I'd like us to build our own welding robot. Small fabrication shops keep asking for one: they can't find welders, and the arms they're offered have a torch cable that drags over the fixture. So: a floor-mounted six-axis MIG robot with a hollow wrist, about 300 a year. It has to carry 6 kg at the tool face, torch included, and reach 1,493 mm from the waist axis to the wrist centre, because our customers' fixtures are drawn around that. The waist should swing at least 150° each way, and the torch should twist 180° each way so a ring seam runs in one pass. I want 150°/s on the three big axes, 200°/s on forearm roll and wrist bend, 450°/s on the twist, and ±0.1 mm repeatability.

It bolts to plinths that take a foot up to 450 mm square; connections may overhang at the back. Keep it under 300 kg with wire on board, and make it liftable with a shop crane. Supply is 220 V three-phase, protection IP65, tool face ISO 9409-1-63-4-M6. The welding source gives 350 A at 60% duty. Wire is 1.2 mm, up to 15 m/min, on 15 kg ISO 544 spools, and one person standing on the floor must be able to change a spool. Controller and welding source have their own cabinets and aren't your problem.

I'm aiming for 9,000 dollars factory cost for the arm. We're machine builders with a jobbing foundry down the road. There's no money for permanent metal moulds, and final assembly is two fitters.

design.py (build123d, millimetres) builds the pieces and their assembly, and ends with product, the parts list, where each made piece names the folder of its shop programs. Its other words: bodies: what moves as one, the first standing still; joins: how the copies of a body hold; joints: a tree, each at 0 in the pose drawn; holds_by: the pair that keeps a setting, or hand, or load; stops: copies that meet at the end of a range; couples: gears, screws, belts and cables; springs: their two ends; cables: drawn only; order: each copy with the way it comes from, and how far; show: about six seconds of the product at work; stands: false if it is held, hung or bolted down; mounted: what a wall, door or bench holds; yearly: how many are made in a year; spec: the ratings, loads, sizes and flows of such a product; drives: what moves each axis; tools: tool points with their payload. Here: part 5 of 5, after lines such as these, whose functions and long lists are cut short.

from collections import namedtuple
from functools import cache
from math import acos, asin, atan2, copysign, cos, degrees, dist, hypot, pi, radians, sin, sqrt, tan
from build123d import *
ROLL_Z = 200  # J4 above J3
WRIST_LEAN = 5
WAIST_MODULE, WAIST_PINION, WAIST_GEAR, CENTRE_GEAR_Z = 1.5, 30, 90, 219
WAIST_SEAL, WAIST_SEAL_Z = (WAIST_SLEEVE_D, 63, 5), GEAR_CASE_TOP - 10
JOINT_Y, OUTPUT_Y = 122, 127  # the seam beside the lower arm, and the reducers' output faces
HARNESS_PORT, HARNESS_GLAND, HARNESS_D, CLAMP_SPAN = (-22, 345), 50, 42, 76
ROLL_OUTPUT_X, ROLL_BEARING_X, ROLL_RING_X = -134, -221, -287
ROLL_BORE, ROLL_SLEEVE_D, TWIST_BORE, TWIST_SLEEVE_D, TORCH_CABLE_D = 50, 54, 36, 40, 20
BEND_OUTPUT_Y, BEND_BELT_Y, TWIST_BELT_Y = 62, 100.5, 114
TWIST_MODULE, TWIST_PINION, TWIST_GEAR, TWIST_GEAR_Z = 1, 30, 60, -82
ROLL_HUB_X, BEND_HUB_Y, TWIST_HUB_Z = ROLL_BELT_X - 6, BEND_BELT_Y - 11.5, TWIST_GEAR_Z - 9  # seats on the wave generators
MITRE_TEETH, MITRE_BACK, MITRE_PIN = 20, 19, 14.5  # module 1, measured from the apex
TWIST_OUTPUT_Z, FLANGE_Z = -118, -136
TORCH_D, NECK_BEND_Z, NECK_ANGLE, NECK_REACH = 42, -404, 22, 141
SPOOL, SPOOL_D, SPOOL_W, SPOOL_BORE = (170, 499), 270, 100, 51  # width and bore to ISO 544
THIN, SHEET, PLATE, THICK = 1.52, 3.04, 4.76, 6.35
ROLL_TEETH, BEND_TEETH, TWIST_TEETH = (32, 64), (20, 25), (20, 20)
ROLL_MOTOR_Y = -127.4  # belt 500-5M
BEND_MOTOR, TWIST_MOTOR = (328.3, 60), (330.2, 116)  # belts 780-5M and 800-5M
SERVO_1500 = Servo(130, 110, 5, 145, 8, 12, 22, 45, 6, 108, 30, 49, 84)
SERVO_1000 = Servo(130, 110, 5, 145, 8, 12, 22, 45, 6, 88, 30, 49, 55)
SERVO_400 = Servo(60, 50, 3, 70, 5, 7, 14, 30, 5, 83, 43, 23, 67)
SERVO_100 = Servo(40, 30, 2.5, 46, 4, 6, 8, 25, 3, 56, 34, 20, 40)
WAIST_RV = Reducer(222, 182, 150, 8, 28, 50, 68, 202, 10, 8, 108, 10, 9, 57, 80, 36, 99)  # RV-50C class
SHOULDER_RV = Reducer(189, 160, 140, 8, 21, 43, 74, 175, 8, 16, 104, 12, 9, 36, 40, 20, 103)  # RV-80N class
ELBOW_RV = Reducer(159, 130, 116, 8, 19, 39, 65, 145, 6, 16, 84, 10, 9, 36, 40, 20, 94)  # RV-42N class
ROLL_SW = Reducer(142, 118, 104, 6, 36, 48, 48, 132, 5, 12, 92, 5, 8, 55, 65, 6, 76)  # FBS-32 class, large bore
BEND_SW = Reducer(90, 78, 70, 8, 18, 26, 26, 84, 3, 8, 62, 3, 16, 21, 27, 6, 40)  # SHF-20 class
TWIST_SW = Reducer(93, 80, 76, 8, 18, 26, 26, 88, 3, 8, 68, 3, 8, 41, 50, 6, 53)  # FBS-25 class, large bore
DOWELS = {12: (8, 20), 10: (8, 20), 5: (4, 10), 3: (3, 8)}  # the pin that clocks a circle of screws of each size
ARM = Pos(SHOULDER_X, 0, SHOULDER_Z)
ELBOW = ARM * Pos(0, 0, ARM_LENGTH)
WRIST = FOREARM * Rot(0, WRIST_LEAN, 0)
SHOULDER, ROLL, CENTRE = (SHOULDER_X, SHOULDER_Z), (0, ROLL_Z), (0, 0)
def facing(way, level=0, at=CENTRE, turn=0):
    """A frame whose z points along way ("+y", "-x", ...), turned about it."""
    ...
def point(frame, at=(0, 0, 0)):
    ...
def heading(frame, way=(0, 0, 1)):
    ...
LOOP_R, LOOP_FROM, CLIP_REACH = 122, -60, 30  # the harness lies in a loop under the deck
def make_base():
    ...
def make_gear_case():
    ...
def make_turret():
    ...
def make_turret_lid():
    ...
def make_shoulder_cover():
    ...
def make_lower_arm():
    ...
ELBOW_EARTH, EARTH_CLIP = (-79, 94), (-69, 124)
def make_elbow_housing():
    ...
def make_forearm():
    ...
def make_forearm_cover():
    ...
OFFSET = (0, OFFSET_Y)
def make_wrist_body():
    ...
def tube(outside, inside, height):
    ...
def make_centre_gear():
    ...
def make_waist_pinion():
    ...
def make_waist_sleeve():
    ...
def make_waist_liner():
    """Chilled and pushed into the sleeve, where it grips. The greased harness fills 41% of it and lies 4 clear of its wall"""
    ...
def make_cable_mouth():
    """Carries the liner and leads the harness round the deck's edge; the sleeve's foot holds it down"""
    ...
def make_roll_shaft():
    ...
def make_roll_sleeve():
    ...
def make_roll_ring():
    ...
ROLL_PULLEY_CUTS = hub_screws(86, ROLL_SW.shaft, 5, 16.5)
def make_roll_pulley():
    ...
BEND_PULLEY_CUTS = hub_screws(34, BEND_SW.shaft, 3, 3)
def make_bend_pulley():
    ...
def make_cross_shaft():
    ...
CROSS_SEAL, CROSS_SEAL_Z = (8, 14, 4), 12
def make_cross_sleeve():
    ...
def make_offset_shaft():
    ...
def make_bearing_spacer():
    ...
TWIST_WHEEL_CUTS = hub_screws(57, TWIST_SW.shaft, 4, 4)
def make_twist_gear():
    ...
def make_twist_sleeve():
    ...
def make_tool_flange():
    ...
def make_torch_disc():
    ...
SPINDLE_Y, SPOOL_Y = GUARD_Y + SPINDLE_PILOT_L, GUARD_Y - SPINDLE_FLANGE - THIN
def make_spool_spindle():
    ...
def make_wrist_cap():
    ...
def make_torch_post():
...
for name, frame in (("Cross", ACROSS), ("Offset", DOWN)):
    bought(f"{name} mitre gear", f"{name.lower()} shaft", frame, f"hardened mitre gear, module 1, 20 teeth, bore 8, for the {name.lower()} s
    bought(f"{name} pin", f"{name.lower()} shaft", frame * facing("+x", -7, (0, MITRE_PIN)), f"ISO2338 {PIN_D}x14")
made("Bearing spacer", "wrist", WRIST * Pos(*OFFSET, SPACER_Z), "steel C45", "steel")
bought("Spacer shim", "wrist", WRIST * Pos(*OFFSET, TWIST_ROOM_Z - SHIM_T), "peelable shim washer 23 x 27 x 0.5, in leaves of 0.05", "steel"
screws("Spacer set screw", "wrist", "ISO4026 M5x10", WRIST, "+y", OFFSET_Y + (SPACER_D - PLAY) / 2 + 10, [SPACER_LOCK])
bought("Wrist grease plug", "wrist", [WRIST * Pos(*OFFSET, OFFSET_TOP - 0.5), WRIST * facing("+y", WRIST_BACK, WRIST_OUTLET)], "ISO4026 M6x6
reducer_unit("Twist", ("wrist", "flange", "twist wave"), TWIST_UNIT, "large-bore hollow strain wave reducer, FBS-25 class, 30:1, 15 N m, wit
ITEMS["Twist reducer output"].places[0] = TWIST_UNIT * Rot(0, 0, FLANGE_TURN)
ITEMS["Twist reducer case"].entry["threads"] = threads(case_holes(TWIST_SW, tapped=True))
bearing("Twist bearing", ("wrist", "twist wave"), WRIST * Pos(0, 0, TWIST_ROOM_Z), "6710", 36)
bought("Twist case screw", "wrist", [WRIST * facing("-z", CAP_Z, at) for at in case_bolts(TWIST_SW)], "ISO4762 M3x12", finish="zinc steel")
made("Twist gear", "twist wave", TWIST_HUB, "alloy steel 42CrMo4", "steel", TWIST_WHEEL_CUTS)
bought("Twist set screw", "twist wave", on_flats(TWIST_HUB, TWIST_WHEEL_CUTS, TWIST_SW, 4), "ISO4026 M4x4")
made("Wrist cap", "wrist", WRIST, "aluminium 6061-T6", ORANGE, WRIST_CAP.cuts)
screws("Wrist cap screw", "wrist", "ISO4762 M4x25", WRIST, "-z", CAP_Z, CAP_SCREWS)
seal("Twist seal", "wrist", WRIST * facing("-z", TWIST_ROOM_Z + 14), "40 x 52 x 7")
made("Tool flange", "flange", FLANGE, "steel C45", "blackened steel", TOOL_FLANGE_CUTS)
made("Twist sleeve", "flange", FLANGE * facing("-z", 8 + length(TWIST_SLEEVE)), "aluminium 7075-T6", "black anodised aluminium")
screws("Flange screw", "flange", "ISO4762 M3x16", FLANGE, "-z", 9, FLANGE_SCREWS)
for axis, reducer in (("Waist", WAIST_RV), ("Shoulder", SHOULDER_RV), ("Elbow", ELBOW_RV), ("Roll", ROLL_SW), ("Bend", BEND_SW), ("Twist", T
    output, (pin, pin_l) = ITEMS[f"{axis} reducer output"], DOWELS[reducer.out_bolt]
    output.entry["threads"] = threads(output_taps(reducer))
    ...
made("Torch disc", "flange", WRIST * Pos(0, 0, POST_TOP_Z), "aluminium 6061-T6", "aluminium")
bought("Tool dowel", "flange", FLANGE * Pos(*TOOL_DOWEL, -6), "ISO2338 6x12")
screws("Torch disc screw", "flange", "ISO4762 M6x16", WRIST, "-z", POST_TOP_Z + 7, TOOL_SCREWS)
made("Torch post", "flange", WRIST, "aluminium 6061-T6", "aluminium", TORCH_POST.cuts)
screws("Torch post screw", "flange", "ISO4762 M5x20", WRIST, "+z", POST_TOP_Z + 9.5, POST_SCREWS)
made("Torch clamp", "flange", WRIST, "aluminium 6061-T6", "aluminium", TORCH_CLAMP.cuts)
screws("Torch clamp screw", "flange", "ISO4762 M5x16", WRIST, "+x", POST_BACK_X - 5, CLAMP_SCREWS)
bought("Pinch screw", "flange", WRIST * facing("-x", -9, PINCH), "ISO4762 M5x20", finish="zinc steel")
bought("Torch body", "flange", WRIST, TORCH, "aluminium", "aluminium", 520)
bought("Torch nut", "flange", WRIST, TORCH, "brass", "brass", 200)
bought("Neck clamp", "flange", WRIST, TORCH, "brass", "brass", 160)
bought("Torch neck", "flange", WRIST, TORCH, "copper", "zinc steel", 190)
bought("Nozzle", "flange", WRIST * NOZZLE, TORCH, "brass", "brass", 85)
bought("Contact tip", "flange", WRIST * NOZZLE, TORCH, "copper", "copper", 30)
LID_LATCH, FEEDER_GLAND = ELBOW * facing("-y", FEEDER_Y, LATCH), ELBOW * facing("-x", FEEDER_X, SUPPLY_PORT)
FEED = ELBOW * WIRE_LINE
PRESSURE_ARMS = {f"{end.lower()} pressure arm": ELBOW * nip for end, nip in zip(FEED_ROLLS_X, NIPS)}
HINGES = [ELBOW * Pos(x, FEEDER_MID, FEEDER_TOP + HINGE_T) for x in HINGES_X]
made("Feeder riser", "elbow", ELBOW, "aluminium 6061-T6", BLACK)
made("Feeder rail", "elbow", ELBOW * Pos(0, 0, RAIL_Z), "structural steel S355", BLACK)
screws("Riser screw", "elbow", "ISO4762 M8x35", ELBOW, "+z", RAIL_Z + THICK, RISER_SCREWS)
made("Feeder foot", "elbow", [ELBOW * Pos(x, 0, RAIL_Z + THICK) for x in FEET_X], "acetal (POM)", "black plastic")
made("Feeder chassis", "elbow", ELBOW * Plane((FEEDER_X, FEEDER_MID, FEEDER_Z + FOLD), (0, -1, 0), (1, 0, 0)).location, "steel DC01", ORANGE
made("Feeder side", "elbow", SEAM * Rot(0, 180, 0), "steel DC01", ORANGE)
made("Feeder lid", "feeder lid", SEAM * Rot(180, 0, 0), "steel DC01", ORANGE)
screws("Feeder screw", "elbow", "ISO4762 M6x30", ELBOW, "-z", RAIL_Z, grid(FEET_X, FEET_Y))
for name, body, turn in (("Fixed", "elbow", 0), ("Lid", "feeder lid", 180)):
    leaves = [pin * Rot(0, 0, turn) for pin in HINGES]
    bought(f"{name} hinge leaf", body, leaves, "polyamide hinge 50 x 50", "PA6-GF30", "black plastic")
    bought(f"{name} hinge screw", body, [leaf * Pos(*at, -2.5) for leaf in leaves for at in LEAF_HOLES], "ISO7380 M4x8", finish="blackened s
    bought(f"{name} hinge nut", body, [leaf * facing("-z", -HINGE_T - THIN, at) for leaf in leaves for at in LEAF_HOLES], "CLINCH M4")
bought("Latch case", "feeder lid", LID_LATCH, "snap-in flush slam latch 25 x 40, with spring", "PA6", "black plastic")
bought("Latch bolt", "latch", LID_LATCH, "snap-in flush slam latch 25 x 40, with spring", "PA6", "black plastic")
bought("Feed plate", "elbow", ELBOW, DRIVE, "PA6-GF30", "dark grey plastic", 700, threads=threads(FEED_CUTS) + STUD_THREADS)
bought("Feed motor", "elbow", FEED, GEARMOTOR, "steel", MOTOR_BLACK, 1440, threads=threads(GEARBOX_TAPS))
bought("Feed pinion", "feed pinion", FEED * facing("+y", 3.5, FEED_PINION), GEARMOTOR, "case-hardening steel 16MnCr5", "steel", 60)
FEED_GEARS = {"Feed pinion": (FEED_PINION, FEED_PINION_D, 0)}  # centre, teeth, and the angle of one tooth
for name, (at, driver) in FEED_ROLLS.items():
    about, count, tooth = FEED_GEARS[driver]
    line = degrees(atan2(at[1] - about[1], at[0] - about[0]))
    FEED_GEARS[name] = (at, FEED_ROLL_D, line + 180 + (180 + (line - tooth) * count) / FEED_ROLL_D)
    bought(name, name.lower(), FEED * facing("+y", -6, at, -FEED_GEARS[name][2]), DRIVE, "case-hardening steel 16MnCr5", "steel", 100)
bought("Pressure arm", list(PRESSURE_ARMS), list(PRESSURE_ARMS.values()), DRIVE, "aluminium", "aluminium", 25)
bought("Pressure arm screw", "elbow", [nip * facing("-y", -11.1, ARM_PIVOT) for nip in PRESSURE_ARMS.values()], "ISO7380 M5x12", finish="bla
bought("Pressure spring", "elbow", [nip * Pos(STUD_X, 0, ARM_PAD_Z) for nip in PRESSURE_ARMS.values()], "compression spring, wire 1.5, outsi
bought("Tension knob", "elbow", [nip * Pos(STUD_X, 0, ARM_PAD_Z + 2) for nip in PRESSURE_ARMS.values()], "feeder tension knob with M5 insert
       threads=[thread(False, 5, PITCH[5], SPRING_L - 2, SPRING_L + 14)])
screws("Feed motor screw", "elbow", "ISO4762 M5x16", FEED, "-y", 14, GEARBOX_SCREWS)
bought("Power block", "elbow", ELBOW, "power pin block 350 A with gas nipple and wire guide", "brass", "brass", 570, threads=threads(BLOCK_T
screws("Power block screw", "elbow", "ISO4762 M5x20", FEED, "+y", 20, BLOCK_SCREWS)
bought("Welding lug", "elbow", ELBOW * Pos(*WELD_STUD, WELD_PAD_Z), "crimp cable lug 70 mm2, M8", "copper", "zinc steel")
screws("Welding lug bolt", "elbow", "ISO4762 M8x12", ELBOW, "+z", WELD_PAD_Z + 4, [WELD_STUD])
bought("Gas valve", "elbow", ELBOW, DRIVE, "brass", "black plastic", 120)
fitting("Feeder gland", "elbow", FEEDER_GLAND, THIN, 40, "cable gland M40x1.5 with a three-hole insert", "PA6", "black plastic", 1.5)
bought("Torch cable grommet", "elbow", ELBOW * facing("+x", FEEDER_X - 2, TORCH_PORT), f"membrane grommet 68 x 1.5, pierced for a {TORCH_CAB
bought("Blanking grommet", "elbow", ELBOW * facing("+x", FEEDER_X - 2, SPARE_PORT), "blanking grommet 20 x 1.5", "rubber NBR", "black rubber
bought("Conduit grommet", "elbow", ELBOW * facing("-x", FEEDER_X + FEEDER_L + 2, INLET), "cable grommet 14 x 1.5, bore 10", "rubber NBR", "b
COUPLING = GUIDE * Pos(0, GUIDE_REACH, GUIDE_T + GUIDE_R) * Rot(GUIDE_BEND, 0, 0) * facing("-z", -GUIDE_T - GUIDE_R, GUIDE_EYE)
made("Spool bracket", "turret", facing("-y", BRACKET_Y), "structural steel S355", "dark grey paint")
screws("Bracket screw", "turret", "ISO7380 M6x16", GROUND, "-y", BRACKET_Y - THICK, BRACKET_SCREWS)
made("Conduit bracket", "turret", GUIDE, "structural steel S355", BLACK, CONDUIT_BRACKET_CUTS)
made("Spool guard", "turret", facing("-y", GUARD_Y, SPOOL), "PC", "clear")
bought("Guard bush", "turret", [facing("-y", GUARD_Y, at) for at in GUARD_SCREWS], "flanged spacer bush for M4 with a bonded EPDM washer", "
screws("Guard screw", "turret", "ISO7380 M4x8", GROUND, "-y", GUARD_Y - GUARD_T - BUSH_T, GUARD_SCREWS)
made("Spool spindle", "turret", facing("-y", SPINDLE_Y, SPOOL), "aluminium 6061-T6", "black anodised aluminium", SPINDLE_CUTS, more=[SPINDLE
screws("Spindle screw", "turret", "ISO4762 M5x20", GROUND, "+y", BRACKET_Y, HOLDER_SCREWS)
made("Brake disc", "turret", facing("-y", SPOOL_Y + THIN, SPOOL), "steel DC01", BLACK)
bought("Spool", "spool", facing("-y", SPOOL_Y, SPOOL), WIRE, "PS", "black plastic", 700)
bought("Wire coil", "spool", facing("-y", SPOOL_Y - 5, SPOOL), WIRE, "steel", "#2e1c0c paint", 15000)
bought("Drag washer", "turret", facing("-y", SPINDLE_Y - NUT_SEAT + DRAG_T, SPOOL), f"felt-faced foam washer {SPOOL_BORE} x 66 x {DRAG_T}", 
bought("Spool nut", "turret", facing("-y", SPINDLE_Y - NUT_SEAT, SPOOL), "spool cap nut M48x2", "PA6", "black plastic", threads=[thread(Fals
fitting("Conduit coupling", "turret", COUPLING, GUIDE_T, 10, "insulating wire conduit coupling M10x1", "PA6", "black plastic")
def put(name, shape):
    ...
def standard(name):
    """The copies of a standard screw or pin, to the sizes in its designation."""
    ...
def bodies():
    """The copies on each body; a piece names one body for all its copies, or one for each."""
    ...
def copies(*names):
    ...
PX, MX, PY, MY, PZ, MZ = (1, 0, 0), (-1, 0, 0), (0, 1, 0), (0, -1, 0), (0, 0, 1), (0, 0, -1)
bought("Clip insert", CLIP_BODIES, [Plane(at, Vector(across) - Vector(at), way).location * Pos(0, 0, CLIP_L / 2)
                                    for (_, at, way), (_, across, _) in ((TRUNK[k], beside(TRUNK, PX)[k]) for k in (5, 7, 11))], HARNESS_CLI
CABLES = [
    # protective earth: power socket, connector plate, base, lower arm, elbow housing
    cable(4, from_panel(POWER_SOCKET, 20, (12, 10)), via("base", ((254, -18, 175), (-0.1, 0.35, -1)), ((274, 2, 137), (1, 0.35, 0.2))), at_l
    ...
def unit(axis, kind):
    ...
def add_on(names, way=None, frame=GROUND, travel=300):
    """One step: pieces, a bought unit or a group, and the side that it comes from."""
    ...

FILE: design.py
def driven(*names, travel=150):
    """Screws and pins, each along its own axis; those that point the same way go in together."""
    steps = {}
    for name in names:
        for copy, place in zip(copies(name), ITEMS[name].places):
            steps.setdefault((name, *heading(place)), []).append(copy)
    return [{"put": put_in, "from": list(key[1:]), "travel": travel} for key, put_in in steps.items()]


def aside(name, *steps):
    return [{"group": name, "steps": sum(steps, [])}]


def wound(name):
    # An endless belt is looped over its pulleys with the motor slid in
    return [{"put": copies(name), "in_place": "wound"}]


def earthed(name):
    return driven(*(f"{name} earth {part}" for part in ("washer", "lug", "stud")))


def wrist_motor(axis):
    return (aside(f"{axis.lower()} motor", add_on(unit(axis, "servo")), add_on(f"{axis} motor plate", PY), driven(f"{axis} motor screw"), add_on(f"{axis} motor pulley", PY), driven(f"{axis} motor set screw"))
            + add_on(f"@{axis.lower()} motor", PY) + driven(f"{axis} plate screw"))


ORDER = sum([
    add_on("Base"), driven("Deck plug", "Deck union", "Grease inlet"), add_on("Cable mouth", PZ), add_on("Waist sleeve", PZ), add_on("Waist liner", PZ), add_on("Waist wiper", PZ),
    aside("waist motor", add_on(unit("Waist", "servo")), add_on("Waist pinion", MZ), driven("Pinion set screw")),
    aside("waist reducer", add_on(unit("Waist", "reducer")), add_on("Centre gear", PZ), add_on(unit("Centre", "bearing"), PZ), add_on(["Waist O-ring", "Port O-ring"], MZ), driven("Waist dowel")),
    aside("waist", add_on("Gear case"), add_on("@waist reducer", MZ), driven("Waist case bolt"), add_on("Waist seal", PZ), driven("Gear case union", "Turret harness clamp", "Turret clamp screw"),
          driven("Turret dowel", "Turret diamond pin"), add_on("Turret", PZ), driven("Turret bolt")),
    add_on("@waist", PZ), driven("Waist output bolt", "Base harness clamp", "Base clamp screw"),
    driven("Turret gland"), [{"put": copies("Turret gland nut"), "path": [[0, -50, 0], [70, 0, 0], [0, 0, 300]]}],
    add_on("@waist motor", PZ, travel=400), driven("Waist motor screw", travel=350), driven("Waist grease plug", "Shoulder inlet plug"),
    add_on("Stop block", PZ), driven("Stop screw", "Buffer", "Lifting eye"),
    add_on("Shoulder seal", PY), add_on(unit("Shoulder", "reducer"), PY), driven("Shoulder case bolt"),
    add_on(unit("Shoulder", "servo"), MY), driven("Shoulder motor screw", "Shoulder draw bolt", "Shoulder dowel"),
    add_on("Shoulder O-ring", PY), add_on("Lower arm", PY), driven("Shoulder output bolt", "Arm earth washer"),
    [{"put": copies("Arm earth lug"), "path": [[0, -10, 0], [-20, 0, -20], [0, -120, 0]]}], driven("Arm earth stud"),
    aside("roll shaft", add_on("Roll shaft"), add_on("Roll sleeve", PX), driven("Ring dowel")),
    aside("roll reducer", add_on(unit("Roll", "reducer")), add_on("Roll pulley", PX), driven("Roll set screw", "Roll dowel"), add_on("@roll shaft", MX), driven("Roll shaft screw")),
    aside("roll ring", add_on("Roll ring"), add_on(unit("Roll", "bearing"), PX), driven("Hub dowel")),
    aside("belt cover", add_on("Belt cover"), add_on("Sleeve wiper", PX)),
    aside("roll motor", add_on(unit("Roll", "servo")), add_on("Roll motor plate", PX), driven("Roll motor screw"), add_on("Roll motor pulley", PX), driven("Roll motor set screw")),
    aside("gland plate", add_on("Gland plate"), driven("Elbow power socket", "Elbow power screw", "Elbow signal socket", "Elbow signal screw", "Elbow breather"),
          add_on("Elbow breather nut", MY)),
    aside("window plate", add_on("Window plate"), add_on(["Roll power grommet", "Roll signal grommet"], MY)),
    aside("elbow", add_on("Elbow housing"), add_on("Elbow seal", PY), add_on(unit("Elbow", "reducer"), PY), driven("Elbow case bolt"), add_on("Elbow O-ring", PY),
          add_on(unit("Elbow", "servo"), MY), driven("Elbow motor screw", "Elbow draw bolt", "Elbow dowel", "Elbow inlet plug"),
          add_on("@roll reducer", PX), driven("Roll case screw"), add_on("@roll ring", MX), driven("Roll ring screw", "Lead bush"), add_on("Roll seal", MX),
          add_on("@roll motor", MX), driven("Roll plate screw"), wound("Roll belt"), add_on("@belt cover", PX), driven("Belt cover screw"),
          [{"put": copies("Lead grommet"), "path": [[0, 0, -22], [0, -120, 0]]}],
          earthed("Elbow"), driven("Earth clip", "Earth clip screw")),
    add_on("@elbow", MY), driven("Elbow output bolt", "Grease plug"), add_on("@gland plate", PY), driven("Gland plate screw"),
    add_on("@window plate", MY), driven("Window plate screw"),
    [{"put": [f"Cable clip-{k}", f"Clip insert-{k}"], "path": [[0, -3, 0], [0, 0, 10], [0, -120, 0]]} for k in (1, 2)], add_on(["Cable clip-3", "Clip insert-3"], PY),
    driven("Cable clip screw", "Elbow power plug", "Elbow signal plug"),
    add_on("Forearm", MX), driven("Hub screw", "Inner hub screw"),
    aside("bend reducer", add_on(unit("Bend", "reducer")), add_on("Bend pulley", PY), driven("Bend set screw", "Bend dowel"), add_on(unit("Bend", "bearing"), PY), add_on("Cross sleeve", MY),
          add_on("Cross seal", MY), add_on(["Cross bearing outer-1", "Cross bearing inner-1"], MY), add_on(["Cross bearing outer-2", "Cross bearing inner-2"], PY),
          add_on("Cross shaft", PY), add_on("Cross mitre gear", MY), driven("Cross pin")),
    add_on("@bend reducer", PY), driven("Bend case screw"), wrist_motor("Bend"), wrist_motor("Twist"), wound("Bend belt"), wound("Twist belt"),
    aside("offset drive", add_on("Offset shaft"), add_on(["Offset bearing outer-2", "Offset bearing inner-2"], PZ, WRIST), add_on("Bearing spacer", PZ, WRIST),
          add_on(["Offset bearing outer-1", "Offset bearing inner-1"], PZ, WRIST), add_on("Offset mitre gear", PZ, WRIST), driven("Offset pin", "Spacer shim")),
    aside("twist reducer", add_on(unit("Twist", "reducer")), add_on("Twist gear", PZ, WRIST), driven("Twist set screw", "Twist dowel"),
          add_on("Wrist cap", MZ, WRIST), driven("Twist case screw")),
    aside("tool flange", add_on("Tool flange"), add_on("Twist sleeve", PZ, WRIST)),
    aside("wrist", add_on("Wrist body"), add_on("Twist seal", MZ, WRIST), add_on(unit("Twist", "bearing"), MZ, WRIST), add_on("@offset drive", MZ, WRIST), driven("Spacer set screw", "Wrist grease plug"),
          add_on("@twist reducer", MZ, WRIST), driven("Wrist cap screw"), add_on("@tool flange", MZ, WRIST), driven("Flange screw")),
    add_on("@wrist", MY), driven("Wrist screw"), add_on("Forearm cover", PY), driven("Forearm cover screw"),
    aside("connector plate", add_on("Connector plate"), driven("Power socket", "Signal socket", "Socket screw", "Welding socket", "Gas inlet", "Feeder socket", "Cell holder"),
          add_on(["Welding socket nut", "Gas inlet nut", "Feeder socket nut", "Cell holder nut"], MX), earthed("Plate"), driven("Board post", "Battery board", "Board screw")),
    earthed("Base"), driven("Panel gasket"), add_on("@connector plate", PX), driven("Connector plate screw", "Floor plate", "Floor plate screw"),
    add_on("Shoulder cover", MY), driven("Shoulder cover screw", "Turret lid", "Lid screw"),
    aside("feeder lid", add_on("Feeder lid"), driven("Lid hinge nut"), [{"put": copies("Latch case", "Latch bolt"), "from": list(PY), "travel": 120}], add_on(["Lid hinge leaf", "Fixed hinge leaf"], PZ), driven("Lid hinge screw")),
    aside("wire drive", add_on(["Feed plate", "Gas valve", "Pressure arm", *FEED_ROLLS]), driven("Pressure arm screw", "Pressure spring", "Tension knob"),
          [{"put": copies("Feed motor", "Feed pinion"), "path": [[0, 18, 0], [0, 0, 160]]}], driven("Feed motor screw"), add_on("Power block", MX), driven("Power block screw", travel=22), driven("Welding lug", "Welding lug bolt")),
    aside("feeder", add_on("Feeder side"), driven("Fixed hinge nut"), add_on("Feeder chassis", MY), driven("Feeder gland"),
          [{"put": copies("Feeder gland nut"), "path": [[40, 0, 0], [0, -200, 0]]}], add_on("Conduit grommet", PX), add_on(["Torch cable grommet", "Blanking grommet"], MX),
          add_on("@wire drive", MY),
          add_on("Feeder foot", MZ), add_on("Feeder rail", MZ), driven("Feeder screw"), add_on("@feeder lid", PZ), driven("Fixed hinge screw")),
    add_on("Feeder riser", PZ), add_on("@feeder", PZ), driven("Riser screw"),
    add_on("Spool bracket", MY), driven("Bracket screw"), add_on("Conduit bracket", MY), add_on("Spool spindle", MY), driven("Spindle screw"),
    add_on("Spool guard", MY), driven("Guard bush", "Guard screw", "Conduit coupling"),
    add_on("Conduit coupling nut", MZ, COUPLING, 30), driven("Brake disc"), add_on(["Spool", "Wire coil"], MY), driven("Drag washer", "Spool nut"),
    aside("torch mount", add_on("Torch post"), add_on("Torch disc", PZ, WRIST), driven("Torch post screw")),
    add_on("Tool dowel", MZ, WRIST), add_on("@torch mount", MZ, WRIST), driven("Torch disc screw"), add_on("Torch clamp", MX, WRIST), driven("Torch clamp screw"),
    add_on(["Torch body", "Torch nut", "Neck clamp", "Torch neck", "Nozzle", "Contact tip"], MZ, WRIST), driven("Pinch screw"),
], [])


def hinge(name, on, moves, frame, travel=None, **more):
    """A hinge about the z axis of a frame."""
    return {"name": name, "type": "hinge", "on": on, "moves": moves, "at": point(frame), "axis": heading(frame), **({"range": travel} if travel else {}), **more}


def geared(axis, follower, ratio):
    return {"follows": follower, "drive": axis.lower(), "ratio": ratio, "between": copies(f"{axis} reducer input", f"{axis} reducer output"), "unit": True}


def drive(axis, rated, peak, speed, **more):
    return {"joint": axis.lower(), "by": copies(f"{axis} stator", f"{axis} rotor"), "rated": rated, "peak": peak, "speed": speed, "brake": True, **more}


if __name__ == "__main__":
    assembly = Compound(children=[
        *put("Base", make_base()),  # Base
        *put("Stop block", make_stop_block()),  # Stop block
        *standard("Stop screw"),  # Stop screw
        *put("Buffer", make_buffer()),  # Buffer
        *put("Waist wiper", make_waist_wiper()),  # Waist wiper
        *standard("Deck plug"),  # Deck plug
        *put("Deck union", grease_union(capped=False)),  # Deck union
        *put("Grease inlet", grease_union(capped=True)),  # Grease inlet
        *put("Floor plate", make_floor_plate()),  # Floor plate
        *standard("Floor plate screw"),  # Floor plate screw
        *put("Panel gasket", make_panel_gasket()),  # Panel gasket
        *put("Connector plate", make_connector_plate()),  # Connector plate
        *standard("Connector plate screw"),  # Connector plate screw
        *put("Power socket", panel_socket(LARGE_ROUND)),  # Power socket
        *put("Signal socket", panel_socket(LARGE_ROUND)),  # Signal socket
        *standard("Socket screw"),  # Socket screw
        *put("Plate earth washer", make_toothed_washer()),  # Plate earth washer
        *put("Plate earth lug", make_ring_terminal()),  # Plate earth lug
        *standard("Plate earth stud"),  # Plate earth stud
        *put("Base earth washer", make_toothed_washer()),  # Base earth washer
        *put("Base earth lug", make_ring_terminal()),  # Base earth lug
        *standard("Base earth stud"),  # Base earth stud
        *put("Welding socket", bulkhead(24, 14, 14)),  # Welding socket
        *put("Welding socket nut", bulkhead_nut(24)),  # Welding socket nut
        *put("Gas inlet", bulkhead(14, 6, 14)),  # Gas inlet
        *put("Gas inlet nut", bulkhead_nut(14)),  # Gas inlet nut
        *put("Feeder socket", make_feeder_socket()),  # Feeder socket
        *put("Feeder socket nut", bulkhead_nut(20)),  # Feeder socket nut
        *put("Cell holder", make_cell_holder()),  # Cell holder
        *put("Cell holder nut", bulkhead_nut(20)),  # Cell holder nut
        *put("Board post", make_board_post()),  # Board post
        *put("Battery board", make_battery_board()),  # Battery board
        *standard("Board screw"),  # Board screw
        *put("Cable mouth", make_cable_mouth()),  # Cable mouth
        *put("Waist sleeve", make_waist_sleeve()),  # Waist sleeve
        *put("Waist liner", make_waist_liner()),  # Waist liner
        *put("Waist reducer case", reducer_case(WAIST_RV)),  # Waist reducer case
        *put("Waist reducer output", reducer_output(WAIST_RV)),  # Waist reducer output
        *put("Waist reducer input", make_waist_input()),  # Waist reducer input
        *put("Waist O-ring", o_ring(WAIST_RING_BORE)),  # Waist O-ring
        *put("Port O-ring", o_ring(PORT_RING_BORE)),  # Port O-ring
        *put("Waist dowel", make_diamond_pin(*DOWELS[WAIST_RV.out_bolt])),  # Waist dowel
        *standard("Waist output bolt"),  # Waist output bolt
        *standard("Waist case bolt"),  # Waist case bolt

        *put("Gear case", make_gear_case()),  # Gear case
        *put("Gear case union", grease_union(capped=False)),  # Gear case union
        *put("Waist grease plug", grease_union(capped=True)),  # Waist grease plug
        *put("Centre gear", make_centre_gear()),  # Centre gear
        *put("Centre bearing outer", bearing_ring("6814", inner=False)),  # Centre bearing outer
        *put("Centre bearing inner", bearing_ring("6814", inner=True)),  # Centre bearing inner
        *put("Waist seal", lip_seal(*WAIST_SEAL)),  # Waist seal
        *put("Waist motor flange", servo_flange(SERVO_1500)),  # Waist motor flange
        *put("Waist stator", servo_stator(SERVO_1500)),  # Waist stator
        *put("Waist brake", servo_brake(SERVO_1500)),  # Waist brake
        *put("Waist encoder", servo_encoder(SERVO_1500)),  # Waist encoder
        *put("Waist rotor", servo_rotor(SERVO_1500)),  # Waist rotor
        *standard("Waist motor screw"),  # Waist motor screw
        *put("Waist pinion", make_waist_pinion()),  # Waist pinion
        *standard("Pinion set screw"),  # Pinion set screw
        *put("Turret", make_turret()),  # Turret
        *standard("Turret dowel"),  # Turret dowel
        *put("Turret diamond pin", make_diamond_pin(*DOWELS[10])),  # Turret diamond pin
        *standard("Turret bolt"),  # Turret bolt
        *put("Turret lid", make_turret_lid()),  # Turret lid
        *standard("Lid screw"),  # Lid screw
        *put("Lifting eye", make_lifting_eye()),  # Lifting eye
        *put("Turret gland", cable_gland(HARNESS_GLAND, TURRET_LINES)),  # Turret gland
        *put("Turret gland nut", bulkhead_nut(HARNESS_GLAND)),  # Turret gland nut
        *put("Base harness clamp", cable_clip(HARNESS_D, CLIP_REACH, 3)),  # Base harness clamp
        *standard("Base clamp screw"),  # Base clamp screw
        *put("Turret harness clamp", make_harness_clamp()),  # Turret harness clamp
        *standard("Turret clamp screw"),  # Turret clamp screw
        *put("Shoulder reducer case", reducer_case(SHOULDER_RV)),  # Shoulder reducer case
        *put("Shoulder reducer output", reducer_output(SHOULDER_RV)),  # Shoulder reducer output
        *put("Shoulder reducer input", input_gear(SHOULDER_RV)),  # Shoulder reducer input
        *put("Shoulder O-ring", o_ring(O_RING_BORE)),  # Shoulder O-ring
        *put("Shoulder seal", lip_seal(40, 62, 8)),  # Shoulder seal
        *standard("Shoulder case bolt"),  # Shoulder case bolt
        *put("Shoulder motor flange", servo_flange(SERVO_1500)),  # Shoulder motor flange
        *put("Shoulder stator", servo_stator(SERVO_1500)),  # Shoulder stator
        *put("Shoulder brake", servo_brake(SERVO_1500)),  # Shoulder brake
        *put("Shoulder encoder", servo_encoder(SERVO_1500)),  # Shoulder encoder
        *put("Shoulder rotor", servo_rotor(SERVO_1500)),  # Shoulder rotor
        *standard("Shoulder motor screw"),  # Shoulder motor screw
        *standard("Shoulder draw bolt"),  # Shoulder draw bolt
        *standard("Shoulder inlet plug"),  # Shoulder inlet plug
        *put("Shoulder dowel", make_diamond_pin(*DOWELS[SHOULDER_RV.out_bolt])),  # Shoulder dowel
        *put("Shoulder cover", make_shoulder_cover()),  # Shoulder cover
        *standard("Shoulder cover screw"),  # Shoulder cover screw
        *put("Lower arm", make_lower_arm()),  # Lower arm
        *standard("Shoulder output bolt"),  # Shoulder output bolt
        *standard("Grease plug"),  # Grease plug
        *put("Cable clip", make_cable_clip()),  # Cable clip
        *put("Clip insert", make_clip_insert()),  # Clip insert
        *standard("Cable clip screw"),  # Cable clip screw
        *put("Arm earth washer", make_toothed_washer()),  # Arm earth washer
        *put("Arm earth lug", make_ring_terminal()),  # Arm earth lug
        *standard("Arm earth stud"),  # Arm earth stud
        *put("Elbow housing", make_elbow_housing()),  # Elbow housing
        *put("Elbow reducer case", reducer_case(ELBOW_RV)),  # Elbow reducer case
        *put("Elbow reducer output", reducer_output(ELBOW_RV)),  # Elbow reducer output
        *put("Elbow reducer input", input_gear(ELBOW_RV)),  # Elbow reducer input
        *put("Elbow O-ring", o_ring(O_RING_BORE)),  # Elbow O-ring
        *put("Elbow seal", lip_seal(40, 62, 8)),  # Elbow seal
        *standard("Elbow case bolt"),  # Elbow case bolt
        *standard("Elbow output bolt"),  # Elbow output bolt
        *put("Elbow motor flange", servo_flange(SERVO_1000)),  # Elbow motor flange
        *put("Elbow stator", servo_stator(SERVO_1000)),  # Elbow stator
        *put("Elbow brake", servo_brake(SERVO_1000)),  # Elbow brake
        *put("Elbow encoder", servo_encoder(SERVO_1000)),  # Elbow encoder
        *put("Elbow rotor", servo_rotor(SERVO_1000)),  # Elbow rotor
        *standard("Elbow motor screw"),  # Elbow motor screw
        *standard("Elbow draw bolt"),  # Elbow draw bolt
        *standard("Elbow inlet plug"),  # Elbow inlet plug
        *put("Elbow dowel", make_diamond_pin(*DOWELS[ELBOW_RV.out_bolt])),  # Elbow dowel
        *put("Gland plate", make_gland_plate()),  # Gland plate
        *standard("Gland plate screw"),  # Gland plate screw
        *put("Elbow power socket", panel_socket(LARGE_ROUND)),  # Elbow power socket
        *put("Elbow power plug", cable_plug(LARGE_ROUND)),  # Elbow power plug
        *standard("Elbow power screw"),  # Elbow power screw
        *put("Elbow signal socket", panel_socket(SMALL_ROUND)),  # Elbow signal socket
        *put("Elbow signal plug", cable_plug(SMALL_ROUND)),  # Elbow signal plug
        *standard("Elbow signal screw"),  # Elbow signal screw
        *put("Elbow breather", make_breather()),  # Elbow breather
        *put("Elbow breather nut", bulkhead_nut(12)),  # Elbow breather nut
        *put("Window plate", make_window_plate()),  # Window plate
        *put("Roll power grommet", grommet(LEAD_GROMMET, SHEET, 7)),  # Roll power grommet
        *put("Roll signal grommet", grommet(LEAD_GROMMET, SHEET, 5)),  # Roll signal grommet
        *standard("Window plate screw"),  # Window plate screw
        *put("Elbow earth washer", make_toothed_washer()),  # Elbow earth washer
        *put("Elbow earth lug", make_ring_terminal()),  # Elbow earth lug
        *standard("Elbow earth stud"),  # Elbow earth stud
        *put("Earth clip", cable_clip(4, EARTH_CLIP[0] - ELBOW_EARTH[0], 1.5)),  # Earth clip
        *standard("Earth clip screw"),  # Earth clip screw
        *put("Lead grommet", grommet(26, 9, 13.5, lip=2)),  # Lead grommet
        *put("Roll reducer case", reducer_case(ROLL_SW)),  # Roll reducer case
        *put("Roll reducer output", reducer_output(ROLL_SW, 70)),  # Roll reducer output
        *put("Roll reducer input", wave_generator(ROLL_SW, ROLL_HUB_X - ROLL_OUTPUT_X, ROLL_PULLEY_CUTS)),  # Roll reducer input
        *standard("Roll case screw"),  # Roll case screw
        *put("Roll shaft", make_roll_shaft()),  # Roll shaft
        *standard("Roll shaft screw"),  # Roll shaft screw
        *put("Roll sleeve", make_roll_sleeve()),  # Roll sleeve
        *put("Roll ring", make_roll_ring()),  # Roll ring
        *standard("Roll ring screw"),  # Roll ring screw
        *put("Roll dowel", make_diamond_pin(*DOWELS[ROLL_SW.out_bolt])),  # Roll dowel
        *standard("Ring dowel"),  # Ring dowel
        *standard("Hub dowel"),  # Hub dowel
        *put("Lead bush", make_lead_bush()),  # Lead bush
        *put("Roll bearing outer", bearing_ring("6822", inner=False)),  # Roll bearing outer
        *put("Roll bearing inner", bearing_ring("6822", inner=True)),  # Roll bearing inner
        *put("Roll seal", lip_seal(145, 160, 8)),  # Roll seal
        *put("Roll motor flange", servo_flange(SERVO_400)),  # Roll motor flange
        *put("Roll stator", servo_stator(SERVO_400)),  # Roll stator
        *put("Roll brake", servo_brake(SERVO_400)),  # Roll brake
        *put("Roll encoder", servo_encoder(SERVO_400)),  # Roll encoder
        *put("Roll rotor", servo_rotor(SERVO_400)),  # Roll rotor
        *standard("Roll motor screw"),  # Roll motor screw
        *put("Roll motor plate", make_roll_motor_plate()),  # Roll motor plate
        *standard("Roll plate screw"),  # Roll plate screw
        *put("Roll motor pulley", stock_pulley(ROLL_TEETH[0], SERVO_400)),  # Roll motor pulley
        *standard("Roll motor set screw"),  # Roll motor set screw
        *put("Roll pulley", make_roll_pulley()),  # Roll pulley
        *standard("Roll set screw"),  # Roll set screw
        *put("Roll belt", belt(ROLL_TEETH, (ROLL_MOTOR_Y, 0))),  # Roll belt
        *put("Belt cover", make_belt_cover()),  # Belt cover
        *standard("Belt cover screw"),  # Belt cover screw
        *put("Sleeve wiper", grommet(ROLL_SLEEVE_D + 6, SHEET, ROLL_SLEEVE_D - 0.2)),  # Sleeve wiper
        *put("Forearm", make_forearm()),  # Forearm
        *standard("Hub screw"),  # Hub screw
        *standard("Inner hub screw"),  # Inner hub screw
        *put("Bend reducer case", reducer_case(BEND_SW)),  # Bend reducer case
        *put("Bend reducer output", reducer_output(BEND_SW, 30)),  # Bend reducer output
        *put("Bend reducer input", wave_generator(BEND_SW, BEND_HUB_Y - BEND_OUTPUT_Y, BEND_PULLEY_CUTS)),  # Bend reducer input
        *standard("Bend case screw"),  # Bend case screw
        *put("Bend pulley", make_bend_pulley()),  # Bend pulley
        *standard("Bend set screw"),  # Bend set screw
        *put("Bend bearing outer", bearing_ring("6704", inner=False)),  # Bend bearing outer
        *put("Bend bearing inner", bearing_ring("6704", inner=True)),  # Bend bearing inner
        *standard("Bend dowel"),  # Bend dowel
        *put("Bend motor flange", servo_flange(SERVO_100)),  # Bend motor flange
        *put("Bend stator", servo_stator(SERVO_100)),  # Bend stator
        *put("Bend brake", servo_brake(SERVO_100)),  # Bend brake
        *put("Bend encoder", servo_encoder(SERVO_100)),  # Bend encoder
        *put("Bend rotor", servo_rotor(SERVO_100)),  # Bend rotor
        *standard("Bend motor screw"),  # Bend motor screw
        *put("Bend motor plate", make_wrist_motor_plate()),  # Bend motor plate
        *standard("Bend plate screw"),  # Bend plate screw
        *put("Bend motor pulley", stock_pulley(BEND_TEETH[0], SERVO_100)),  # Bend motor pulley
        *standard("Bend motor set screw"),  # Bend motor set screw
        *put("Bend belt", belt(BEND_TEETH, BEND_MOTOR)),  # Bend belt
        *put("Twist motor flange", servo_flange(SERVO_100)),  # Twist motor flange
        *put("Twist stator", servo_stator(SERVO_100)),  # Twist stator
        *put("Twist brake", servo_brake(SERVO_100)),  # Twist brake
        *put("Twist encoder", servo_encoder(SERVO_100)),  # Twist encoder
        *put("Twist rotor", servo_rotor(SERVO_100)),  # Twist rotor
        *standard("Twist motor screw"),  # Twist motor screw
        *put("Twist motor plate", make_wrist_motor_plate()),  # Twist motor plate
        *standard("Twist plate screw"),  # Twist plate screw
        *put("Twist motor pulley", stock_pulley(TWIST_TEETH[0], SERVO_100)),  # Twist motor pulley
        *standard("Twist motor set screw"),  # Twist motor set screw
        *put("Twist belt", belt(TWIST_TEETH, TWIST_MOTOR)),  # Twist belt
        *put("Forearm cover", make_forearm_cover()),  # Forearm cover
        *standard("Forearm cover screw"),  # Forearm cover screw
        *put("Wrist body", make_wrist_body()),  # Wrist body
        *standard("Wrist screw"),  # Wrist screw
        *put("Cross sleeve", make_cross_sleeve()),  # Cross sleeve
        *put("Cross seal", lip_seal(*CROSS_SEAL)),  # Cross seal
        *put("Cross shaft", make_cross_shaft()),  # Cross shaft
        *put("Cross bearing outer", bearing_ring("688", inner=False)),  # Cross bearing outer
        *put("Cross bearing inner", bearing_ring("688", inner=True)),  # Cross bearing inner
        *put("Offset shaft", make_offset_shaft()),  # Offset shaft
        *put("Offset bearing outer", bearing_ring("698", inner=False)),  # Offset bearing outer
        *put("Offset bearing inner", bearing_ring("698", inner=True)),  # Offset bearing inner
        *put("Cross mitre gear", mitre_gear(0)),  # Cross mitre gear
        *standard("Cross pin"),  # Cross pin
        *put("Offset mitre gear", mitre_gear(180 / MITRE_TEETH)),  # Offset mitre gear
        *standard("Offset pin"),  # Offset pin
        *put("Bearing spacer", make_bearing_spacer()),  # Bearing spacer
        *standard("Spacer set screw"),  # Spacer set screw
        *put("Spacer shim", make_spacer_shim()),  # Spacer shim
        *standard("Wrist grease plug"),  # Wrist grease plug
        *put("Twist reducer case", reducer_case(TWIST_SW, tapped=True)),  # Twist reducer case
        *put("Twist reducer output", reducer_output(TWIST_SW)),  # Twist reducer output
        *put("Twist reducer input", wave_generator(TWIST_SW, TWIST_HUB_Z - TWIST_OUTPUT_Z, TWIST_WHEEL_CUTS, journal=8)),  # Twist reducer input
        *standard("Twist case screw"),  # Twist case screw
        *put("Twist gear", make_twist_gear()),  # Twist gear
        *standard("Twist set screw"),  # Twist set screw
        *put("Twist bearing outer", bearing_ring("6710", inner=False)),  # Twist bearing outer
        *put("Twist bearing inner", bearing_ring("6710", inner=True)),  # Twist bearing inner
        *standard("Twist dowel"),  # Twist dowel
        *put("Wrist cap", make_wrist_cap()),  # Wrist cap
        *standard("Wrist cap screw"),  # Wrist cap screw
        *put("Twist seal", lip_seal(TWIST_SLEEVE_D, 52, 7)),  # Twist seal
        *put("Tool flange", make_tool_flange()),  # Tool flange
        *put("Twist sleeve", make_twist_sleeve()),  # Twist sleeve
        *standard("Flange screw"),  # Flange screw
        *put("Torch disc", make_torch_disc()),  # Torch disc
        *standard("Tool dowel"),  # Tool dowel
        *standard("Torch disc screw"),  # Torch disc screw
        *put("Torch post", make_torch_post()),  # Torch post
        *standard("Torch post screw"),  # Torch post screw
        *put("Torch clamp", make_torch_clamp()),  # Torch clamp
        *standard("Torch clamp screw"),  # Torch clamp screw
        *standard("Pinch screw"),  # Pinch screw
        *put("Torch body", make_torch_body()),  # Torch body
        *put("Torch nut", make_torch_nut()),  # Torch nut
        *put("Neck clamp", make_neck_clamp()),  # Neck clamp
        *put("Torch neck", make_torch_neck()),  # Torch neck
        *put("Nozzle", make_nozzle()),  # Nozzle
        *put("Contact tip", make_contact_tip()),  # Contact tip
        *put("Feeder riser", make_feeder_riser()),  # Feeder riser
        *put("Feeder rail", make_feeder_rail()),  # Feeder rail
        *standard("Riser screw"),  # Riser screw
        *put("Feeder foot", make_feeder_foot()),  # Feeder foot
        *put("Feeder chassis", make_feeder_chassis()),  # Feeder chassis
        *put("Feeder side", make_feeder_side()),  # Feeder side
        *put("Feeder lid", make_feeder_lid()),  # Feeder lid
        *standard("Feeder screw"),  # Feeder screw
        *put("Fixed hinge leaf", hinge_leaf(False)),  # Fixed hinge leaf
        *standard("Fixed hinge screw"),  # Fixed hinge screw
        *put("Fixed hinge nut", make_clinch_nut()),  # Fixed hinge nut
        *put("Lid hinge leaf", hinge_leaf(True)),  # Lid hinge leaf
        *standard("Lid hinge screw"),  # Lid hinge screw
        *put("Lid hinge nut", make_clinch_nut()),  # Lid hinge nut
        *put("Latch case", make_latch_case()),  # Latch case
        *put("Latch bolt", make_latch_bolt()),  # Latch bolt
        *put("Feed plate", make_feed_plate()),  # Feed plate
        *put("Feed motor", make_feed_motor()),  # Feed motor
        *put("Feed pinion", make_feed_pinion()),  # Feed pinion
        *put("Front feed roll", make_feed_roll()),  # Front feed roll
        *put("Front pressure roll", make_feed_roll()),  # Front pressure roll
        *put("Rear feed roll", make_feed_roll()),  # Rear feed roll
        *put("Rear pressure roll", make_feed_roll()),  # Rear pressure roll
        *put("Pressure arm", make_pressure_arm()),  # Pressure arm
        *standard("Pressure arm screw"),  # Pressure arm screw
        *put("Pressure spring", tube(10, 7, SPRING_L)),  # Pressure spring
        *put("Tension knob", make_tension_knob()),  # Tension knob
        *standard("Feed motor screw"),  # Feed motor screw
        *put("Power block", make_power_block()),  # Power block
        *standard("Power block screw"),  # Power block screw
        *put("Welding lug", make_welding_lug()),  # Welding lug
        *standard("Welding lug bolt"),  # Welding lug bolt
        *put("Gas valve", make_gas_valve()),  # Gas valve
        *put("Feeder gland", cable_gland(40, FEEDER_LINES)),  # Feeder gland
        *put("Feeder gland nut", bulkhead_nut(40)),  # Feeder gland nut
        *put("Torch cable grommet", grommet(68, THIN, TORCH_CABLE_D, (0, ROLL_Z + 1 - TORCH_PORT[1]))),  # Torch cable grommet
        *put("Blanking grommet", grommet(20, THIN)),  # Blanking grommet
        *put("Conduit grommet", grommet(14, THIN, 10)),  # Conduit grommet
        *put("Spool bracket", make_spool_bracket()),  # Spool bracket
        *standard("Bracket screw"),  # Bracket screw
        *put("Conduit bracket", make_conduit_bracket()),  # Conduit bracket
        *put("Spool guard", make_spool_guard()),  # Spool guard
        *put("Guard bush", make_guard_bush()),  # Guard bush
        *standard("Guard screw"),  # Guard screw
        *put("Spool spindle", make_spool_spindle()),  # Spool spindle
        *standard("Spindle screw"),  # Spindle screw
        *put("Brake disc", make_brake_disc()),  # Brake disc
        *put("Spool", make_spool()),  # Spool
        *put("Wire coil", make_wire_coil()),  # Wire coil
        *put("Drag washer", tube(66, SPOOL_BORE, DRAG_T)),  # Drag washer
        *put("Spool nut", make_spool_nut()),  # Spool nut
        *put("Conduit coupling", bulkhead(10, 3, 8)),  # Conduit coupling
        *put("Conduit coupling nut", bulkhead_nut(10)),  # Conduit coupling nut
    ])


def pose(angles, seconds, wire, **more):
    """The six axes, and the millimetres of wire fed so far."""
    feed = {"feed": round(degrees(2 * wire / FEED_PINION_D)), "spool": round(degrees(2 * wire / COIL_D))}
    return {"move": dict(zip(("waist", "shoulder", "elbow", "roll", "bend", "twist"), angles), **feed), "seconds": seconds, **more}


WIRE_STEP = 67  # 8 m/min
HALF_SEAM = [(0, -33, 26, 0, -15, 0), (11, -24, 15, 9, -9, 33), (20, -5, -9, 15, 4, 67), (18, 19, -31, 15, 13, 113), (0, 32, -39, 0, 18, 180)]
RING_SEAM = [(-j1, j2, j3, -j4, j5, -j6) for j1, j2, j3, j4, j5, j6 in HALF_SEAM[:0:-1]] + HALF_SEAM

product = {
    "name": "Six-axis MIG welding robot",
    "yearly": 300,

    "pieces": {name: item.entry for name, item in ITEMS.items()},
    "bodies": bodies(),
    "joins": [
        ["Roll sleeve-1", "Roll shaft-1", "press"],
        ["Twist sleeve-1", "Tool flange-1", "press"],
        ["Cross pin-1", "Cross shaft-1", "press"],
        ["Offset pin-1", "Offset shaft-1", "press"],
        ["Tool dowel-1", "Tool flange-1", "press"],
        *([pin, "Gear case-1", "press"] for pin in copies("Turret dowel", "Turret diamond pin")),
        *([f"{axis} seal-1", seat, "press"] for axis, seat in (("Waist", "Gear case-1"), ("Shoulder", "Turret-1"), ("Elbow", "Elbow housing-1"), ("Roll", "Elbow housing-1"), ("Twist", "Wrist body-1"))),
        ["Cross seal-1", "Cross sleeve-1", "press"],
        ["Waist sleeve-1", "Base-1", "press"],
        ["Waist liner-1", "Waist sleeve-1", "press"],
        ["Centre bearing inner-1", "Waist reducer input-1", "press"],
        ["Centre gear-1", "Waist reducer input-1", "press"],
        ["Roll bearing inner-1", "Roll ring-1", "press"],
        *([f"{axis} dowel-1", f"{axis} reducer output-1", "press"] for axis in ("Waist", "Shoulder", "Elbow", "Roll", "Bend", "Twist")),
        ["Ring dowel-1", "Roll shaft-1", "press"],
        ["Hub dowel-1", "Roll ring-1", "press"],
        ["Lead bush-1", "Roll ring-1", "press"],
        ["Roll pulley-1", "Roll reducer input-1", "press"],
        ["Bend pulley-1", "Bend reducer input-1", "press"],
        ["Twist gear-1", "Twist reducer input-1", "press"],
        ["Bend bearing outer-1", "Bend pulley-1", "press"],
        ["Twist bearing outer-1", "Wrist body-1", "press"],
        ["Twist bearing inner-1", "Twist reducer input-1", "glue"],  # retaining compound
        *([ring, "Offset shaft-1", "press"] for ring in copies("Offset bearing inner")),
        *([nut, half, "press"] for name, half in (("Fixed", "Feeder side-1"), ("Lid", "Feeder lid-1")) for nut in copies(f"{name} hinge nut")),
        ["Drag washer-1", "Spool nut-1", "glue"],
        ["Waist wiper-1", "Base-1", "glue"],  # self-adhesive
        ["Torch body-1", "Torch clamp-1", "clamp"],
        *([insert, clip, "clamp"] for insert, clip in zip(copies("Clip insert"), copies("Cable clip"))),
        ["Feeder side-1", "Feeder chassis-1", "weld"],  # TIG stitches along both end walls
        ["Latch case-1", "Feeder lid-1", "snap"],
    ],
    "joints": [
        # The six ranges are the controller's; J1 also has a hard stop 1 degree past each end.
        hinge("waist", "base", "turret", WAIST_UNIT, [-167, 167]),
        hinge("shoulder", "turret", "lower arm", ARM * facing("+y", JOINT_Y), [-105, 70]),
        hinge("elbow", "lower arm", "elbow", ELBOW * facing("+y", JOINT_Y), [-80, 150]),
        hinge("roll", "elbow", "forearm", ROLL_UNIT, [-190, 190]),
        hinge("bend", "forearm", "wrist", BEND_UNIT, [-105 + 90 - WRIST_LEAN, 130 + 90 - WRIST_LEAN]),
        hinge("twist", "wrist", "flange", TWIST_UNIT, [-210, 210]),
        hinge("centre gear", "turret", "centre gear", WAIST_UNIT),
        hinge("waist rotor", "turret", "waist rotor", WAIST_WHEEL),
        hinge("shoulder rotor", "turret", "shoulder rotor", SHOULDER_SERVO),
        hinge("elbow rotor", "elbow", "elbow rotor", ELBOW_SERVO),
        hinge("roll wave", "elbow", "roll wave", ROLL_WHEEL),
        hinge("roll rotor", "elbow", "roll rotor", ROLL_SERVO),
        hinge("bend wave", "forearm", "bend wave", BEND_WHEEL),
        hinge("bend rotor", "forearm", "bend rotor", BEND_SERVO),
        hinge("twist wave", "wrist", "twist wave", TWIST_HUB),
        hinge("offset shaft", "wrist", "offset shaft", WRIST * Pos(OFFSET)),
        hinge("cross shaft", "wrist", "cross shaft", ACROSS),
        hinge("twist rotor", "forearm", "twist rotor", TWIST_SERVO),
        hinge("spool", "turret", "spool", facing("-y", SPOOL_Y, SPOOL), holds_by=["Drag washer-1", "Spool-1"]),
        hinge("feeder lid", "elbow", "feeder lid", HINGES[0] * facing("-x"), [0, 180], after={"latch": LATCH_TRAVEL}, holds_by=["Latch bolt-1", "Feeder chassis-1"]),
        {"name": "latch", "type": "slide", "on": "feeder lid", "moves": "latch", "at": point(LID_LATCH), "axis": list(PZ), "range": [0, LATCH_TRAVEL],
         "holds_by": ["Latch bolt-1", "Latch case-1"]},  # the latch's own spring holds the bolt down
        hinge("feed", "elbow", "feed pinion", FEED * facing("+y", 0, FEED_PINION)),  # run by the welding source, not by the robot's controller
        *(hinge(arm, "elbow", arm, nip * facing("-y", 0, ARM_PIVOT), [0, ARM_LIFT]) for arm, nip in PRESSURE_ARMS.items()),
        *(hinge(name.lower(), name.lower().replace("roll", "arm") if "pressure" in name else "elbow", name.lower(), FEED * facing("+y", 0, at)) for name, (at, _) in FEED_ROLLS.items()),
    ],
    "stops": [
        {"joint": "feeder lid", "at": 0, "between": ["Feeder lid-1", "Feeder chassis-1"]},
        {"joint": "feeder lid", "at": 180, "between": ["Lid hinge leaf-1", "Fixed hinge leaf-1"]},
        *({"joint": "latch", "at": end, "between": ["Latch bolt-1", "Latch case-1"]} for end in (0, LATCH_TRAVEL)),
        *({"joint": arm, "at": end, "between": [f"Pressure arm-{k}", other]} for k, arm in enumerate(PRESSURE_ARMS, 1) for end, other in ((0, "Feed plate-1"), (ARM_LIFT, f"Tension knob-{k}"))),
    ],
    "springs": [{"copy": spring, "from": ["elbow", point(nip, (STUD_X, 0, KNOB_Z))], "to": [arm, point(nip, (STUD_X, 0, ARM_PAD_Z))]}
                for spring, (arm, nip) in zip(copies("Pressure spring"), PRESSURE_ARMS.items())],
    "couples": [
        geared("Waist", "centre gear", -WAIST_RATIO),
        {"follows": "waist rotor", "drive": "centre gear", "ratio": -WAIST_GEAR / WAIST_PINION, "between": ["Waist pinion-1", "Centre gear-1"]},
        geared("Shoulder", "shoulder rotor", SHOULDER_RATIO),
        geared("Elbow", "elbow rotor", -ELBOW_RATIO),
        geared("Roll", "roll wave", ROLL_RATIO),
        {"follows": "roll rotor", "drive": "roll wave", "between": ["Roll motor pulley-1", "Roll pulley-1"], "belt": "Roll belt-1"},
        geared("Bend", "bend wave", BEND_RATIO),
        {"follows": "bend rotor", "drive": "bend wave", "between": ["Bend motor pulley-1", "Bend pulley-1"], "belt": "Bend belt-1"},
        geared("Twist", "twist wave", TWIST_RATIO),
        {"follows": "offset shaft", "drive": "twist wave", "ratio": -TWIST_GEAR / TWIST_PINION, "between": ["Offset shaft-1", "Twist gear-1"]},
        {"follows": "cross shaft", "drive": "offset shaft", "ratio": 1, "between": ["Cross mitre gear-1", "Offset mitre gear-1"]},
        # Bending the wrist turns the twist motor by the same angle as well
        {"follows": "twist rotor", "drive": "cross shaft", "between": ["Twist motor pulley-1", "Cross shaft-1"], "belt": "Twist belt-1"},
        *({"follows": name.lower(), "drive": driver.lower().removesuffix(" pinion"), "ratio": -FEED_GEARS[driver][1] / FEED_ROLL_D, "between": copies(name, driver)}
          for name, (_, driver) in FEED_ROLLS.items()),
    ],
    # Ratings: the motor's torque x ratio x efficiency (0.8 cycloidal, 0.65 strain wave), or the reducer's if that is less.
    "drives": [
        drive("Waist", 490, 1225, 169),  # 97.6:1
        drive("Shoulder", 784, 1960, 169),  # 101:1
        drive("Elbow", 400, 1030, 169),  # 105:1
        drive("Roll", 43, 92, 280),  # 102:1
        drive("Bend", 21, 63, 240),  # 101.25:1
        drive("Twist", 12, 25, 520, **{"with": "bend"}),  # 62:1
    ],
    "tools": [{"on": "Tool flange-1", "at": point(FLANGE), "payload_kg": 6}],
    "cables": CABLES,
    "order": ORDER,
    "show": [
        pose(RING_SEAM[0], 1.2, 0),
        *(pose(angles, 0.5, k * WIRE_STEP, steady=True) for k, angles in enumerate(RING_SEAM[1:], 1)),
        pose((0, 38, -32, 0, 6, 180), 0.4, 8 * WIRE_STEP),
        pose((0, 0, 0, 0, 0, 0), 1.1, 8 * WIRE_STEP),
    ],
    "stands": False,
    "mounted": ["Base-1"],
    "spec": {
        "grams": 250000, "volts": 220,
        "ip": 65,
        "loads": [{"on": "Tool flange-1", "newtons": 180}, {"on": "Spool spindle-1", "newtons": 310}],  # the payload at 3 g, a full spool at 2 g
        "flows": [{"of": "argon", "bar": 0.2, "in": point(FEED, (*GAS_NIPPLE, NIPPLE_TOP - 2)), "out": point(FEED, (FEED_OUTLET_X + 2, *ROLL))},
                  {"of": "argon", "bar": 0.2, "in": point(WRIST, (0, 0, TORCH_TOP - 2)), "out": point(WRIST * NOZZLE, (5.4, 0, NECK_REACH - 2))}],
    },
}
